Households with a fruit tree, and small makers of jam, need to stone several kilograms of cherries at a sitting. They want a hand-cranked cherry stoner that clamps to the edge of a kitchen table. One hand feeds loose, stemmed cherries a few at a time while the other turns the crank. Flesh and stones must arrive apart, in two dishes standing on the table. Torn flesh is acceptable, as most of it is cooked.

Cherries from one tree vary in size, and nobody should have to sort them or set the machine. It works wet, in acid juice, is rinsed by hand and dried, and then lies in a cupboard for most of the year. Finishes that touch fruit must be approved for food. A stone will jam it now and then, and the user will lean on the crank or turn it backward.

The maker is an established hardware firm with machining, presswork, moulding, welding, casting and finishing. Outside suppliers offer forgings, die castings, springs, turned wood, bearings and fasteners.

| Item | Target or limit |
|---|---|
| Volume | 20,000 a year |
| Cherries | 16 to 25 mm across, mixed |
| Stones | 6 mm at their thinnest to 10 mm at their longest |
| Table top | 15 to 35 mm thick; rails may begin 50 mm in from the edge |
| Free height for the flesh dish | at least 75 mm |
| Hand force on the crank | 30 N in use, without shifting on the table |
| Jammed crank | 150 N without breakage |
| Mass | 2.2 kg at most |
| Storage space, crank and clamp in any position | 350 × 300 × 150 mm |

# The design

**Getting the stone out without aiming**

A cherry 22 mm across weighs about 6 g, so 5 kg is over 800 cherries. A crank-driven punch needs each one set in a seat, stone under the punch. That is over 800 placements, and the brief asks for loose feeding. I choose a ribbed disc turning in a channel that narrows downhill. The fruit is drawn in, slit and stripped, and the stone rolls on.

The disc stands upright in the middle of the channel and divides it in two, so both faces work. The wall beside each face closes at about 17°. A ball is drawn into such a wedge if friction exceeds tan(17°/2) = 0.15. I expect wet skin on ribs to give that, but only fruit will prove it.

The largest cherry sets the disc's diameter. Between the ring round the hub, which ends at radius 16.5, and the ribs' outer ends at 45.5 there is a band of 29 mm, enough for 25 mm. An 80 mm disc with the same hub and margin would leave 19 mm. So the disc is 100 mm across, with a 4 mm web and nine curved ribs on each face, 1.4 mm high.

**One gap for every stone**

A sprung or adjustable wall could follow the stone's size, but it adds moving parts in juice and a setting that the user doesn't want. Instead the channel's floor changes from round to a vee. Small stones settle lower than large ones, and all of them lie near the ribs. At the lip of the vee the slit is 6.5 − 2 = 4.5 mm from wall to web. Flesh goes through; a 6 mm stone does not. At the waist the wall stands about 14.5 mm from the middle plane, which leaves 12.5 mm at the widest line and about 11 mm for a ball in the vee. A 10 mm stone passes between two ribs.

A rib with a 60° edge rises from each wall and slits the squeezed fruit. Its edge ends 10.5 mm from the web. The channel's floor falls at about 20 to 30° past the axle and ends in an open spout about 40 mm beyond the disc's rim, so two dish rims fit between flesh and stones. Flesh falls inside a hollow bridge that carries each bearing. A small spur under the leg sheds juice that creeps down it.

**Splitting the body**

The disc and its trunnions are 82.5 mm long on the axis, but the slot in the hood is only 11 mm wide. The disc must therefore enter from the side, and the head splits on the disc's middle plane. Splitting the whole body there would also cut the clamp's tapped boss in two. So one casting, the standard, carries clamp, leg and half the head. The other, the cheek, is only the far half of the head. Its tab lies in a recess in the leg, with 1.5 mm of room at the step for cast edges.

Both are sand-cast iron with walls of about 4 mm: the cheek grey, the standard ductile for its jaw's sake. Aluminium would be lighter, but I would want bushes in it; greased ductile-iron trunnions can run directly in grey iron, and I expect the same in the standard's bearing. At 20,000 a year, sand moulds with one core per half suit these curved hollows. All outside faces draw from the joint. The mass limit shapes the leg: filled solid to the width of its flange, it would add roughly 0.8 kg and break 2.2 kg. It is a 5 mm web with a bead behind and a 22 mm flange inside.

Two bought 4 mm round-head rivets close the head through 14 mm of iron. Suppose 150 N on the 50 mm crank wedges a stone at a radius of 25 mm. The disc pulls with 7.5 N m / 0.025 m = 300 N. At 17° and friction 0.3 the wall takes 300 / (sin 17° + 0.3 cos 17°) = 520 N, of which 520 × (cos 17° − 0.3 sin 17°) = 450 N spreads the halves. One rivet alone would see 450 / 12.6 = 36 MPa.

**Crank and axle**

The crank drives the disc one to one. In use, 30 N × 50 mm gives 1.5 N m, or 38 to 60 N at the fruit, 39 to 25 mm out. A longer crank would pull harder but bring the hand nearer the table. Crank and disc are ductile-iron sand castings, since a jammed crank bends them and grey iron is brittle.

A screwed crank would come loose when turned backward to clear a jam. I press its reamed 10 mm hub onto a seat turned to 10.04 mm, with a straight knurl whose crests stand at 10.12 mm. The hub can hold about 120 MPa of contact pressure. With friction 0.12 on an 8 mm band, that carries 120 × 0.12 × π × 10 × 8 × 5 = 18 N m, against 7.5 N m in a jam. At the seat's root, 150 N acting 42 mm out gives 63 MPa in bending and 38 MPa in torsion, 91 MPa combined, against a yield of 310 MPa.

The trunnions are 11.9 mm in 12 mm bores, each 12 mm long. End float is 0.3 mm in all. A groove before each shoulder sheds juice short of the bearing.

**Holding the table**

The fixed jaw lies on top with a milled sole 37.5 mm long; the screw rises from below. Its axis is only 16 mm in from the table's edge, which keeps the bow clear of rails. The thread is 3/8-16 UNC, with a lead angle of 3.4°, so it holds itself. The screw is a mild steel drop forging with its bow in one piece. Pressed straight into wood, its 7.6 mm end would put 1,700 / 45.4 = 37 MPa on the top, so a dished steel pad, 31 mm across, swivels on the tip.

Finger and thumb give about 1,000 N, and 1,700 N at their utmost. At 1,700 N the jaw carries 1,700 × 16 mm = 27 N m at the end of its sole, where a 6 mm radius leads into the leg. I estimate up to 190 MPa there with the crank jammed; the last 19 mm of the leg, which the dish needs, cost about 10 of it, as 150 N × 19 mm = 2.9 N m, out of some 55 N m with the crank pushed at its top. Grey iron at that thickness bears about 225 MPa. But 225 / 190 = 1.2 is too little for brittle iron, and a jaw that snaps drops the machine. So the standard is cast in ductile iron too, which yields at 310 MPa, 1.6 times the estimate, and bends before it breaks. The jaw must still be tested. Ductile iron needs larger risers, and the standard's bearing a wear test.

**Order of assembly**

The screw goes up through the boss, the pad goes on its tip, and the tip is flared with the boss on a forked anvil. The jaw must not serve as the anvil, since flaring may take 4 kN. Then come the greased disc, the cheek and the rivets. The crank is pressed on last, with the far trunnion supported.

**Check against the brief**

- *Volume:* met in the choice of processes. The standard's screw boss and jaw root are heavy places and need risers; both bearing bosses need chills. First castings must be checked for voids and hard iron.
- *Cherries:* to be tested. The sizes fit; grip, tearing and the flow of flesh need real fruit.
- *Stones:* to be tested with castings. As drawn, both limits hold. I expect scatter to open the slit to 5.5 mm at worst and close the waist to 10.3 mm, which would still serve, but by only 0.5 and 0.3 mm. That isn't shown yet: the tolerances of cores, disc and bearings must be added up before release.
- *Table top:* met, 10 to 40 mm. The bow sweeps to about 33 mm from the edge, short of a rail at 50 mm.
- *Dish height:* met. The disc's rim is 190 − 107.5 = 82.5 mm above the table. This sets the leg's length: one 19 mm shorter would leave 63.5 mm, which is 11.5 mm too little. The grip passes at 76 mm and the fingers lower, so the dish must not reach far under the crank.
- *30 N without shifting:* met by calculation. It slews the clamp with 30 × 78 mm = 2.3 N m; at 1,000 N and friction 0.3 the clamp resists about 4.4 N m.
- *150 N in a jam:* to be tested, for the jaw's sake. The machine may slew on a smooth top, as 150 N brings 11.7 N m and the clamp resists only about 7.5 N m even at 1,700 N. The brief forbids shifting in use, but in a jam only breakage.
- *Mass:* met, 1.97 kg.
- *Storage:* met, 256 × 128 mm and 332 mm high with the screw run right out.
- *Washing and finish:* the disc's finish doesn't serve yet, and washing is to be tested. All castings take a black stoving enamel approved for food, which will wear on the ribs. This is unsolved, as worn enamel goes into the fruit and bare iron meets acid juice: the disc needs a harder finish approved for food, or stainless steel. The riveted head has no loose pieces, but it can only be flushed, not opened. If pulp or water stays inside, screws must replace the rivets, and the crank must be made to come off, as it holds the disc in the standard. Bare bores and trunnions need food-grade oil before storage.

The pad bears on a narrow ring and will mark soft wood underneath. That fault remains open, and the pad must get a wider flat rim.

design.py (build123d, millimetres) builds the pieces and their assembly, and ends with product, the parts list, where each made piece names the folder of its shop programs. Its other words: bodies: what moves as one, the first standing still; joins: how the copies of a body hold; joints: a tree, each at 0 in the pose drawn; holds_by: the pair that keeps a setting, or hand, or load; stops: copies that meet at the end of a range; order: each copy with the way it comes from, and how far; show: about six seconds of the product at work; stands: false if it is held, hung or bolted down; mounted: what a wall, door or bench holds; set: formed after fitting; yearly: how many are made in a year; spec: the ratings, loads, sizes and flows of such a product.

FILE: design.py
"""Clamp-on rotary cherry stoner. The body's halves meet at y = 0; the clamp screw stands at x = 0."""
from functools import cache
from math import hypot, radians, sin, tan

from build123d import *


DRAFT, BLEND = 2, 3.5
WALL = 4.2
PAST = 1  # lofts begin this far behind the joint and are trimmed to it

# Flowing bodies are rows: a line (x0, z0, x1, z1) on the joint plane, and how far the body stands out from it.
LEG = [  # from the back to the inner edge; web, bead, flange
    (-2, 36.5, -2, 59, 8, 8.5, 9), (-17, 33, -12, 59.5, 3, 5, 9.5), (-33, 32, -17.5, 60.5, 2.5, 4.5, 10.5),
    (-48.5, 37.5, -21, 63.5, 2.5, 4.5, 11), (-58.5, 54, -22.5, 70, 2.5, 4.5, 11), (-60, 76, -22.5, 82, 2.5, 4.5, 11),
    (-60, 100, -22.5, 100, 2.5, 4.5, 11), (-60, 119, -22.5, 119, 2.5, 4.5, 11),
    (-58, 142, -21.5, 139, 2.5, 4.5, 11), (-51.5, 166, -17.5, 158, 2.5, 4.5, 10.5),
    (-38.5, 191, -8.5, 177, 2.5, 4.5, 10), (-21.5, 210.5, 3, 192, 2.5, 4.5, 10), (-4.5, 226.5, 17, 208.5, 2.5, 4.5, 10),
    (9, 241, 31.5, 225, 3, 5, 10), (17.5, 256.5, 41.5, 244, 4.5, 6.5, 10.5), (21.5, 275, 46, 264, 6, 8, 11),
    (21, 297, 47.5, 285, 6, 8, 11)]
BEAD_WIDTH, FLANGE_WIDTH = 10, 9  # each with its root radius
JAW = [(-24.5, 104, -24.5, 123.5, 9), (-19, 105, -19, 119.5, 12.5), (-11, 105.5, -11, 117.5, 15.5), (-2, 105.5, -2, 116, 16),
       (7, 105.5, 7, 114.5, 15), (14, 105.5, 14, 113, 12), (19, 105.5, 19, 112, 7.5), (21.5, 105.5, 21.5, 111, 2)]  # as cast
SOLE, SOLE_FROM, SOLE_R = 107.5, -16, 6  # the jaw's milled flat; its root has the cutter's radius
SPUR = [(24, 222, 32, 231, 8.5), (29.5, 216, 34.5, 220, 8.5), (33, 208, 38, 211, 7.5), (36.5, 202, 41.5, 204.5, 5.5),
        (39.5, 197, 43, 199, 2.5)]
GUSSET, GUSSET_HALF = [(15, 211), (28, 209), (36, 206), (29, 225)], 2.5  # between spur and leg
# Beside the disc the trough takes a 25 mm cherry within reach of the ribs, and closes at about 17 degrees to a stone's 11.4 at the waist.
TROUGH = [  # hopper, cone, waist and spout, from floor to roof; last, how far the floor is a vee (1) and not round (0)
    (1, 321, 101.5, 314.5, 45, 0), (2.5, 310, 101, 303.5, 44, 0), (7, 301, 101, 296.5, 42, 0), (21, 292, 103.5, 292, 39, 0),
    (43, 278.5, 108.5, 287.5, 35.5, 0), (64.5, 265.5, 114.5, 282, 32, 0), (86, 255.5, 121.5, 275.5, 28.5, 0.1), (106, 245, 129.5, 266.5, 23.5, 0.7),
    (126, 234, 141, 256.5, 19, 1), (145, 227.5, 157.5, 249, 18.5, 0.4), (160, 220, 174, 244, 14.5, 0), (178, 209.5, 193, 235.5, 12, 0),
    (201, 195.5, 216, 221.5, 11.5, 0)]
HOPPER_FULL = (0.64, 0.56)  # how full the sections are at floor and roof; an ellipse is 0.55
VEE_LEANER, VEE_HIGHER = 0.3, 0.1  # a vee's floor is so much less full, and its widest line so much higher
BRIDGE = [(43, 257, 43, 285, 7.5), (52, 255.5, 52, 284, 11.5), (62, 252.5, 62, 282, 17.5), (74, 248, 74, 279, 23.5),
          (86, 238, 86, 273, 26.5), (98, 232, 98, 266, 27), (110, 232, 110, 260, 25), (122, 233, 122, 254, 20),
          (136, 235, 136, 249, 9)]
FLESH_WAY = [(53, 214, 53, 265, 4.5), (63, 214, 63, 265, 12.5), (75, 214, 75, 261.5, 18.5), (87, 214, 87, 257, 20),
             (98, 214, 98, 252.5, 20), (110, 214, 110, 247, 19), (121, 214, 121, 242, 16.5), (131, 214, 131, 237.5, 14),
             (141, 214, 141, 232, 9)]  # from the channel's lip down through the bridge
RIM = [(-10, 308), (125, 298.5)]
SPOUT_ROOT, SPOUT_NOSE, SPOUT_LIP, NOSE_R = (163, 243.5), (198.5, 217), (187, 197), 8

AXLE = (98, 240)
SLOPE = 30  # of the channel
HOOD_R, HOOD_HALF, HOOD_FOOT = 58.5, 9.5, 22
SLOT_R, SLOT_HALF = 53, 5.5
SLIT_FROM, SLIT_HALF = -20, 6.5  # the slot is wider at the channel's lip, 4.5 from the web: flesh passes, no stone does
TEAR_END = (22, 26, 12.5)  # of the tearing rib's edge: along the channel, above the axle and out from the joint
TEAR_RAMP, TEAR_LENGTH, TEAR_HEIGHT, TEAR_BEVEL, TEAR_LAND = 21, 45, 5, 30, 0.6
BEARING_D, BEARING_END = 18, 34.5
BORE, THRUST_D, THRUST_AT = 12, 20, 22.5
LAP, LAP_GAP = 250.5, 1.5  # the cheek's tab lies in the leg above this height
RIVETS = [(33.5, 275), (162, 257.5)]
RIVET_D, RIVET_HOLE, RIVET_SEAT = 4, 4.1, 7
EAR_R, EAR_WAY, EAR_FLARE, EAR_LENGTH = 8, 44, 23, 38
BOSS_D, BOSS_LOW, BOSS_HIGH = 19, 34.5, 60

DISC_D, RIBS, RIB_WIDTH, RIB_PHASE = 100, 9, 3, 39
WEB, RIB_HEIGHT, RING_HEIGHT = 4, 1.4, 1.5
RIB_ARC = [(15, 0), (31, 19), (44, 41)]  # radius, angle
RING_R, SHORT_RIB_FROM = 15, 0.22  # one rib starts clear of the ring
HUB_D, JOURNAL, SHOULDER_AT = 16, BORE - 0.1, THRUST_AT - 0.15
DRIP_AT, DRIP_D, DRIP_WIDTH = 19, 13.5, 2  # a groove before each shoulder sheds juice short of the bearing
SEAT_D, SEAT_TIGHT, SEAT_LEAD = 10, 0.04, 0.4  # the crank's hub is reamed H7, and its seat turned so much larger
KNURL, KNURL_PITCH, KNURL_CREST = 0.1, 0.5, 10.12  # straight knurl on the seat, DIN 82 RAA: depth, pitch, and size over the crests within 0.02

CRANK_AT, CRANK_ANGLE, CRANK_R = 36, 169, 50
CRANK_HUB_D, CRANK_HUB = 18, 12
ARM = [(3, 7, 16.5, 7), (16, 7.5, 15.5, 6.5), (33, 11.5, 13.5, 6.5), (CRANK_R, 17.5, 10.5, 6.5)]  # radius, height, width, thickness
KNUCKLE_R, KNUCKLE_AT, WAIST_R, WAIST_AT, BULB_R, BULB_AT = 5.8, 18, 4.4, 26, 6.7, 42

THREAD, PITCH = 9.525, 25.4 / 16  # 3/8-16 UNC
NECK_D, THREAD_FROM, PAD_AT = 7.6, 42, 85  # on thin tops the neck runs inside the boss's thread, so it is turned
BALL_D, BALL_AT, BOW_BAR, PIP_D = 11, 21.5, 5.5, 4
BOW = [(2, 24.5), (8, 26), (13.5, 17), (12.3, 8), (7.5, 4.5)]
BOW_DIP = 7
SPIGOT_D, SPIGOT_BORE, FLARE, PAD_PLAY = 5, 3.5, 1, 0.3  # the spigot is hollow above the pad, and flared there
PAD_D, PAD_SHEET, PAD_DISH, PAD_FLOOR_R, PAD_RIM_R, PAD_BEND = 31, 3, 4, 6, 12.5, 7.5
FLARE_AT = PAD_AT + PAD_SHEET + PAD_PLAY / 2
SCREW_UP, SCREW_DOWN = 5.6, PAD_AT - BOSS_HIGH  # for tops 10 to 40 thick

HAND, CLAMPING = 150, 1700  # newtons: a hand's full force on a jammed crank; 2.5 N m on the bow

LEAN = tan(radians(DRAFT))
CHANNEL = Plane(Plane.XZ * Pos(*AXLE) * Rot(0, 0, -SLOPE))  # x down the channel, z toward the crank


def finer(rows):
    """The rows, with one more on the curve between each two, so that a loft keeps close to them."""
    first, last = ([2 * p - q for p, q in zip(*pair)] for pair in (rows[:2], rows[:-3:-1]))
    out = [rows[0]]
    for four in zip([first, *rows], rows, rows[1:], [*rows[2:], last]):
        out += [[(9 * (b + c) - a - d) / 16 for a, b, c, d in zip(*four)], four[2]]
    return out


def across(x0, z0, x1, z1):
    """The plane of a row, and the row's length."""
    way = Vector(x1 - x0, 0, z1 - z0)
    return Plane((x0, PAST, z0), way, way.cross(Vector(0, -1, 0))), way.length


def flank(foot, crest, high, full):
    """The points of a curve that leaves the joint with draft and arrives level on the crest."""
    lean = full * high * LEAN * (1 if crest > foot else -1)
    return (foot, 0), (foot + lean, full * high), (crest + (foot - crest) * full, high), (crest, high)


def swell(rows, full=(0.58, 0.58), crest=0.5):
    """A rounded body through rows, on the crank's side of the joint."""
    with BuildPart() as body:
        for *ends, half, vee in finer([(*row, 0)[:6] for row in rows]):
            plane, length = across(*ends)
            widest = (crest + vee * VEE_HIGHER) * length
            with BuildSketch(plane):
                with BuildLine():
                    Bezier(*flank(0, widest, half + PAST, full[0] - vee * VEE_LEANER))
                    Bezier(*flank(length, widest, half + PAST, full[1]))
                    Line((0, 0), (length, 0))
                make_face()
        loft()
        split(bisect_by=Plane.XZ)
    return body.part


def inside(rows):
    """The rows of the room that one wall's thickness leaves in a body."""
    room = []
    for before, row, after in zip([rows[0], *rows], rows, [*rows[1:], rows[-1]]):
        floor, roof = (Vector(after[k] - before[k], after[k + 1] - before[k + 1]) for k in (0, 2))
        low = Vector(row[:2]) + floor.normalized().rotate(Axis.Z, 90) * WALL
        high = Vector(row[2:4]) - roof.normalized().rotate(Axis.Z, 90) * WALL
        step = (floor + roof).cross((high - low).normalized()).length / 2
        room.append((low.X, low.Y, high.X, high.Y, row[4] - WALL * hypot(1, (after[4] - before[4]) / step), row[5]))
    return room


def seam(builder):
    """The edges along which the last feature met the body, but for those on the joint."""
    return [edge for edge in builder.edges(Select.NEW) if (edge @ 0.5).Y < -0.01]


@cache
def half_leg():
    """The crank's side of the leg, with its jaw, spur and screw boss."""
    with BuildPart() as leg:
        for *ends, web, bead, flange in finer(LEG):
            plane, width = across(*ends)
            web, bead, flange = web + PAST, bead + PAST, flange + PAST
            root, edge = width - FLANGE_WIDTH, width - 2.5
            with BuildSketch(plane):
                with BuildLine():
                    Bezier(*flank(0, 4, bead, 0.7))
                    Bezier((4, bead), (7, bead), (6.5, web), (BEAD_WIDTH, web))
                    Line((BEAD_WIDTH, web), (root, web))
                    Bezier((root, web), (root + 5.5, web), (edge - 4, flange), (edge, flange))
                    Bezier(*flank(width, edge, flange, 0.85))
                    Line((0, 0), (width, 0))
                make_face()
        loft()
        split(bisect_by=Plane.XZ)
        add(swell(JAW, (0.9, 0.72), 0.42))
        fillet(seam(leg), BLEND - 1)
        add(swell(SPUR, (0.8, 0.8)))
        fillet(seam(leg), BLEND - 1)
        with BuildPart() as gusset:
            with BuildSketch(Plane.XZ):
                Polygon(*GUSSET, align=None)
            extrude(amount=GUSSET_HALF, taper=DRAFT)
            fillet(gusset.faces().sort_by(Axis.Y)[0].edges(), 1.5)
        fillet(seam(leg), BLEND - 1.5)
        with BuildPart():  # screw boss, with draft on its ends
            with BuildSketch(Plane.XZ), Locations((0, (BOSS_LOW + BOSS_HIGH) / 2)):
                Rectangle(2 * BOSS_D, BOSS_HIGH - BOSS_LOW)
            extrude(amount=BOSS_D, taper=DRAFT)
            Cylinder(BOSS_D / 2, 3 * BOSS_HIGH, mode=Mode.INTERSECT)
    return leg.part


@cache
def half_head():
    """The crank's side of the head, still solid."""
    with BuildPart() as head:
        add(swell(TROUGH, HOPPER_FULL))
        add(swell(BRIDGE, (0.9, 0.6), 0.3))
        fillet(seam(head), BLEND)
        with BuildPart() as hood:
            with BuildSketch(CHANNEL):
                Circle(HOOD_R)
            extrude(amount=HOOD_HALF, taper=DRAFT)
            fillet(hood.edges().sort_by(Axis.Y)[0], WALL)
            split(bisect_by=Plane(CHANNEL.from_local_coords((0, HOOD_FOOT)), z_dir=CHANNEL.y_dir))
        fillet(seam(head), BLEND)
        with BuildSketch(Plane.XZ.offset(-PAST)) as trim:  # the hopper's rim, and the spout's open top and end
            Polygon((RIM[0][0], SPOUT_LIP[1]), SPOUT_LIP, SPOUT_NOSE, SPOUT_ROOT, (SPOUT_ROOT[0], RIM[1][1]), *RIM[::-1], align=None)
            fillet(trim.vertices().sort_by(Axis.X)[-1], NOSE_R)
        extrude(amount=50, taper=DRAFT, mode=Mode.INTERSECT)
        with BuildPart() as ear:
            with BuildSketch(Plane.XZ) as outline:
                apex = Vector(RIVETS[1]) + polar(EAR_R / sin(radians(EAR_FLARE)), EAR_WAY)
                Polygon(apex, *(apex - polar(EAR_LENGTH, EAR_WAY + side * EAR_FLARE) for side in (-1, 1)), align=None)
                fillet(outline.vertices().sort_by(Axis.X)[-1], EAR_R)
            extrude(amount=RIVET_SEAT, taper=DRAFT)
            fillet(ear.faces().sort_by(Axis.Y)[0].edges(), 2)
        with BuildSketch(Plane.XZ), Locations(RIVETS[0]):  # seat for the rivet's head
            Circle(RIVET_D + 2)
        extrude(amount=RIVET_SEAT, taper=10)
        with BuildPart() as bearing:
            with BuildSketch(CHANNEL):
                Circle(BEARING_D / 2 + BEARING_END * LEAN)
            extrude(amount=BEARING_END, taper=DRAFT)
            fillet(bearing.edges().sort_by(Axis.Y)[0], 1)
        fillet(seam(head), BLEND - 1)
    return head.part


@cache
def half_hollow():
    """What the core leaves free: hopper, channel, spout, the disc's slot and the way out for the flesh."""
    with BuildPart() as hollow:
        add(swell(inside(TROUGH), HOPPER_FULL))
        with BuildSketch(CHANNEL * Pos(*TEAR_END) * Rot(0, TEAR_RAMP, 0) * Plane.YZ.location):  # tearing rib
            Trapezoid(TEAR_LAND + 2 * TEAR_HEIGHT * tan(radians(TEAR_BEVEL)), TEAR_HEIGHT, 90 - TEAR_BEVEL, rotation=180, align=(Align.CENTER, Align.MAX))
        extrude(amount=-TEAR_LENGTH, mode=Mode.SUBTRACT)
        add(swell(FLESH_WAY, (0.8, 0.75), 0.5))
        with BuildPart() as slot:
            with BuildSketch(CHANNEL):
                Circle(SLOT_R)
            extrude(amount=SLOT_HALF, taper=DRAFT)
            fillet(slot.edges().sort_by(Axis.Y)[0], 2)
        with BuildSketch(CHANNEL):  # slit for the flesh
            Circle(SLOT_R - 2)
            with Locations((SLIT_FROM, 0)):
                Rectangle(2 * SLOT_R, HOOD_FOOT, align=Align.MIN, mode=Mode.INTERSECT)
        extrude(amount=SLIT_HALF, taper=DRAFT)
        with BuildPart() as relief:  # room for the disc's hub
            with BuildSketch(CHANNEL):
                Circle(THRUST_D / 2 + 1.7)
            extrude(amount=THRUST_AT - 1.6, taper=2 * DRAFT)
            fillet(relief.edges().sort_by(Axis.Y)[0], 2)
    return hollow.part


def lap(side):
    """The leg below (-1) or above (1) the lap."""
    return half_leg().split(Plane((0, 0, LAP + LAP_GAP * (side > 0)), z_dir=(0, LEAN, side)))


def machined_half(leg):
    """One half of the head on its piece of leg, with its bearing and rivet holes."""
    with BuildPart() as half:
        add(half_head())
        add(leg)
        add(half_hollow(), mode=Mode.SUBTRACT)
        with Locations(Plane(CHANNEL.origin, z_dir=(0, 1, 0))):
            CounterBoreHole(BORE / 2, THRUST_D / 2, THRUST_AT)
        with Locations(Plane.XZ), Locations(*RIVETS):
            Hole(RIVET_HOLE / 2, 2 * RIVET_SEAT)
    return half.part


def make_standard():
    """Clamp, leg and the crank's half of the head, in one casting."""
    with BuildPart() as standard:
        add(machined_half(half_leg()))
        mirror(lap(-1), Plane.XZ)
        with BuildSketch(Plane.XZ):  # the jaw's sole
            SlotCenterPoint((JAW[-1][0], SOLE - SOLE_R), (SOLE_FROM, SOLE - SOLE_R), 2 * SOLE_R)
        extrude(amount=BOSS_D, both=True, mode=Mode.SUBTRACT)
        with Locations((0, 0, BOSS_HIGH)):
            Hole(THREAD / 2, BOSS_HIGH - BOSS_LOW + 1)
    return standard.part


def make_cheek():
    """The far half of the head."""
    return mirror(machined_half(lap(1)), Plane.XZ)


def polar(radius, angle):
    return Vector(radius, 0).rotate(Axis.Z, angle)


@cache
def ribbed_wheel():
    """The disc between its shoulders."""
    with BuildPart() as wheel:
        with BuildSketch(Plane.XZ):
            with BuildLine():
                Polyline((0, 0), (0, SHOULDER_AT), (HUB_D / 2, SHOULDER_AT), (HUB_D / 2 + 1, SLOT_HALF), (RING_R - 2.5, WEB / 2),
                         (RING_R - 1.5, WEB / 2), (RING_R - 0.9, WEB / 2 + RING_HEIGHT), (RING_R + 0.9, WEB / 2 + RING_HEIGHT),
                         (RING_R + 1.5, WEB / 2), (DISC_D / 2 - 1.5, WEB / 2))
                Bezier(*flank(DISC_D / 2, DISC_D / 2 - 1.5, WEB / 2, 0.6))
                Line((0, 0), (DISC_D / 2, 0))
            make_face()
        revolve(axis=Axis.Z)
        with BuildSketch(Plane.XY.offset(WEB / 2)):
            for k in range(RIBS):
                arc = Edge.make_three_point_arc(*(polar(r, a + RIB_PHASE + k * 360 / RIBS) for r, a in RIB_ARC))
                SlotArc(arc if k else arc.trim(SHORT_RIB_FROM, 1), RIB_WIDTH)
        extrude(amount=RIB_HEIGHT, taper=25)
        mirror(about=Plane.XY)
    return wheel.part


def make_disc():
    """The ribbed disc with its two trunnions, along z."""
    with BuildPart() as disc:
        with BuildSketch(Plane.XY.offset(-BEARING_END)):
            Circle(JOURNAL / 2)
        extrude(amount=BEARING_END + CRANK_AT)
        with BuildSketch(Plane.XY.offset(CRANK_AT)):
            Circle((SEAT_D + SEAT_TIGHT) / 2)
        extrude(amount=CRANK_HUB)
        chamfer([disc.edges().filter_by(GeomType.CIRCLE).sort_by(Axis.Z)[end] for end in (0, -1)], SEAT_LEAD)
        add(ribbed_wheel())
        with BuildSketch(Plane.XZ), Locations((DRIP_D / 2, -DRIP_AT), (DRIP_D / 2, DRIP_AT)):
            Rectangle(HUB_D, DRIP_WIDTH, align=(Align.MIN, Align.CENTER))
        revolve(axis=Axis.Z, mode=Mode.SUBTRACT)
    return disc.part


@cache
def crank_body():
    with BuildPart() as crank:
        Cylinder(CRANK_HUB_D / 2, CRANK_HUB, align=(Align.CENTER, Align.CENTER, Align.MIN))
        fillet(crank.edges().sort_by(Axis.Z)[-1], 1)
        for radius, height, width, thickness in ARM:
            with BuildSketch(Plane.YZ.offset(radius)), Locations((0, height)):
                Ellipse(width / 2, thickness / 2)
        loft()
        with BuildSketch(Plane.YZ.offset(CRANK_R)):
            with BuildLine():
                knuckle = CenterArc((0, KNUCKLE_AT), KNUCKLE_R, -90, 115)
                bulb = CenterArc((0, BULB_AT), BULB_R, -10, 100)
                Spline(knuckle @ 1, (WAIST_R, WAIST_AT), bulb @ 0, tangents=(knuckle % 1, bulb % 0), tangent_scalars=(1, 1))
                Line(knuckle @ 0, bulb @ 1)
            make_face()
        revolve(axis=Axis((CRANK_R, 0, 0), (0, 0, 1)))
    return crank.part


def make_crank():
    with BuildPart() as crank:
        add(crank_body())
        with Locations(-Plane.XY):
            CounterSinkHole(SEAT_D / 2, SEAT_D / 2 + SEAT_LEAD, counter_sink_angle=90)
    return crank.part


@cache
def bow():
    """The clamp screw's head and neck."""
    with BuildPart() as head:
        with BuildLine(Plane.XZ) as path:
            Spline(*BOW, (0, BOW_DIP), *[(-x, z) for x, z in BOW[::-1]])
        with BuildSketch(Plane(path.line @ 0, z_dir=path.line % 0)):
            Circle(BOW_BAR / 2)
        sweep()
        with Locations((0, 0, BALL_AT)):
            Sphere(BALL_D / 2, rotation=(0, 0, 90))
            Cylinder(NECK_D / 2, THREAD_FROM - BALL_AT, align=(Align.CENTER, Align.CENTER, Align.MIN))
        with BuildSketch(Plane.YZ):  # pip
            SlotCenterPoint((0, (BOW_DIP + PIP_D) / 2 - 1), (0, PIP_D / 2), PIP_D)
            split(bisect_by=Plane.YZ)
        revolve(axis=Axis.Z)
    return head.part


def make_clamp_screw():
    lead = (THREAD - NECK_D) / 2
    with BuildPart() as screw:
        add(bow())
        with BuildSketch(Plane.XZ):
            Polygon((0, THREAD_FROM - lead), (NECK_D / 2, THREAD_FROM - lead), (THREAD / 2, THREAD_FROM), (THREAD / 2, PAD_AT - lead),
                    (NECK_D / 2, PAD_AT), (SPIGOT_D / 2, PAD_AT), (SPIGOT_D / 2, FLARE_AT),
                    (SPIGOT_D / 2 + FLARE, FLARE_AT + FLARE / 2), (SPIGOT_BORE / 2 + 1.5 * FLARE, FLARE_AT + FLARE),  # flared over the pad
                    (SPIGOT_BORE / 2, FLARE_AT), (0, FLARE_AT - 0.3 * SPIGOT_BORE), align=None)
        revolve(axis=Axis.Z)
    return screw.part


def make_pad():
    """A dished washer that swivels on the screw's tip."""
    with BuildPart() as pad:
        with BuildSketch(Plane.XZ):
            with BuildLine():
                FilletPolyline(((SPIGOT_D + PAD_PLAY) / 2, PAD_SHEET / 2), (PAD_FLOOR_R, PAD_SHEET / 2), (PAD_RIM_R, PAD_SHEET / 2 + PAD_DISH),
                               (PAD_D / 2, PAD_SHEET / 2 + PAD_DISH), radius=PAD_BEND)
            trace(line_width=PAD_SHEET)
        revolve(axis=Axis.Z)
    return pad.part


def make_rivet():
    """Round-head rivet, 4 x 20 as bought. Set through the grip of 14, its last 6 fill the hole and make the second head."""
    head_r, head = 3.5, 2.4
    with BuildPart() as rivet:
        with BuildSketch(Plane.XZ):
            with BuildLine():
                Polyline((0, head), (0, -RIVET_SEAT), (RIVET_D / 2, -RIVET_SEAT), (RIVET_D / 2, 0), (head_r, 0))
                TangentArc((0, head), (head_r, 0), tangent=(1, 0))
            make_face()
        revolve(axis=Axis.Z)
        mirror(about=Plane.XY.offset(-RIVET_SEAT))
    return rivet.part


if __name__ == "__main__":
    spindle = Location((AXLE[0], 0, AXLE[1]), (90, 0, CRANK_ANGLE))
    rivet = make_rivet()
    assembly = Compound(children=[
        Location() * make_standard(),  # Standard-1
        Location() * make_cheek(),  # Cheek-1
        spindle * make_disc(),  # Disc-1
        spindle * Pos(0, 0, CRANK_AT) * make_crank(),  # Crank-1
        *[Location((x, -RIVET_SEAT, z), (90, 0, 0)) * rivet for x, z in RIVETS],  # Rivet
        Location() * make_clamp_screw(),  # Clamp screw-1
        Location((0, 0, PAD_AT)) * make_pad(),  # Pad-1
    ])

product = {
    "name": "Clamp-on cherry stoner",
    "yearly": 20000,

    "pieces": {
        "Standard": {"folder": "standard", "material": "ductile iron", "finish": "black paint",  # yields at 310 MPa; food-grade stoving enamel
                     "threads": [{"male": False, "d": THREAD, "pitch": PITCH, "from": [0, 0, BOSS_LOW], "to": [0, 0, BOSS_HIGH]}]},
        "Cheek": {"folder": "cheek", "material": "cast iron", "finish": "black paint"},  # grey iron EN-GJL-250
        "Disc": {"folder": "disc", "material": "ductile iron", "finish": "black paint"},
        "Crank": {"folder": "crank", "material": "ductile iron", "finish": "black paint"},
        "Rivet": {"bought": f"RIVET {RIVET_D}x{2 * RIVET_SEAT}", "finish": "blackened steel"},  # named by its grip, 20 long before it is set; soft steel, black zinc plated
        "Clamp screw": {"folder": "clamp_screw", "material": "mild steel S235", "finish": "blackened steel", "set": True,  # black zinc plated
                        "threads": [{"male": True, "d": THREAD, "pitch": PITCH, "from": [0, 0, THREAD_FROM], "to": [0, 0, PAD_AT]}]},
        "Pad": {"folder": "pad", "material": "structural steel S355", "finish": "black paint"},
    },
    "bodies": {"frame": ["Standard-1", "Cheek-1", "Rivet-1", "Rivet-2"], "rotor": ["Disc-1", "Crank-1"],
               "screw": ["Clamp screw-1"], "pad": ["Pad-1"]},
    "joins": [["Disc-1", "Crank-1", "press"]],  # the crests of the knurl bite into the reamed hub, and the seat is drawn smooth
    "joints": [
        {"name": "crank", "type": "hinge", "on": "frame", "moves": "rotor", "at": [AXLE[0], 0, AXLE[1]], "axis": [0, 1, 0], "holds_by": "hand"},
        {"name": "clamp", "type": "screw", "on": "frame", "moves": "screw", "at": [0, 0, BOSS_HIGH], "axis": [0, 0, 1], "pitch": PITCH,
         "range": [-SCREW_DOWN / PITCH * 360, SCREW_UP / PITCH * 360]},
        {"name": "swivel", "type": "hinge", "on": "screw", "moves": "pad", "at": [0, 0, PAD_AT], "axis": [0, 0, 1]},  # it also rocks in its play
    ],
    "stops": [{"joint": "clamp", "at": SCREW_UP / PITCH * 360, "between": ["Clamp screw-1", "Standard-1"]},
              {"joint": "clamp", "at": -SCREW_DOWN / PITCH * 360, "between": ["Pad-1", "Standard-1"]}],
    "order": [
        {"put": ["Standard-1"]},
        {"put": ["Clamp screw-1"], "from": [0, 0, -1], "travel": 60},  # screwed in
        {"put": ["Pad-1"], "path": [[0, 0, 9], [45, 0, 0]]},  # then a gooseneck punch flares the tip, with the boss on a forked anvil, so that the jaw bears nothing
        {"put": ["Disc-1"], "from": [0, 1, 0], "travel": 70},  # its journals packed with food-grade grease
        {"put": ["Cheek-1"], "from": [0, 1, 0], "travel": 45},
        {"put": ["Rivet-1", "Rivet-2"], "from": [0, -1, 0], "travel": 25},  # drawn as set; the second head is formed in place
        {"put": ["Crank-1"], "from": [0, -1, 0], "travel": 20},  # pressed on, with the far trunnion on an anvil
    ],
    "show": [{"move": {"clamp": -2160, "swivel": 2160}, "seconds": 1}, {"move": {"clamp": 0, "swivel": 0}, "seconds": 1},
             {"move": {"crank": 1080}, "seconds": 4, "steady": True}],
    "spec": {"size": [256, 128, 307], "grams": 1970,
             "loads": [{"joint": "crank", "newton_metres": HAND * CRANK_R / 1000}, {"on": "Crank-1", "newtons": HAND, "way": [0, 0, -1]},
                       {"on": "Pad-1", "newtons": CLAMPING, "way": [0, 0, -1]}]},
    "stands": False,
    "mounted": ["Standard-1"],  # the table is gripped between its jaw and the pad
}
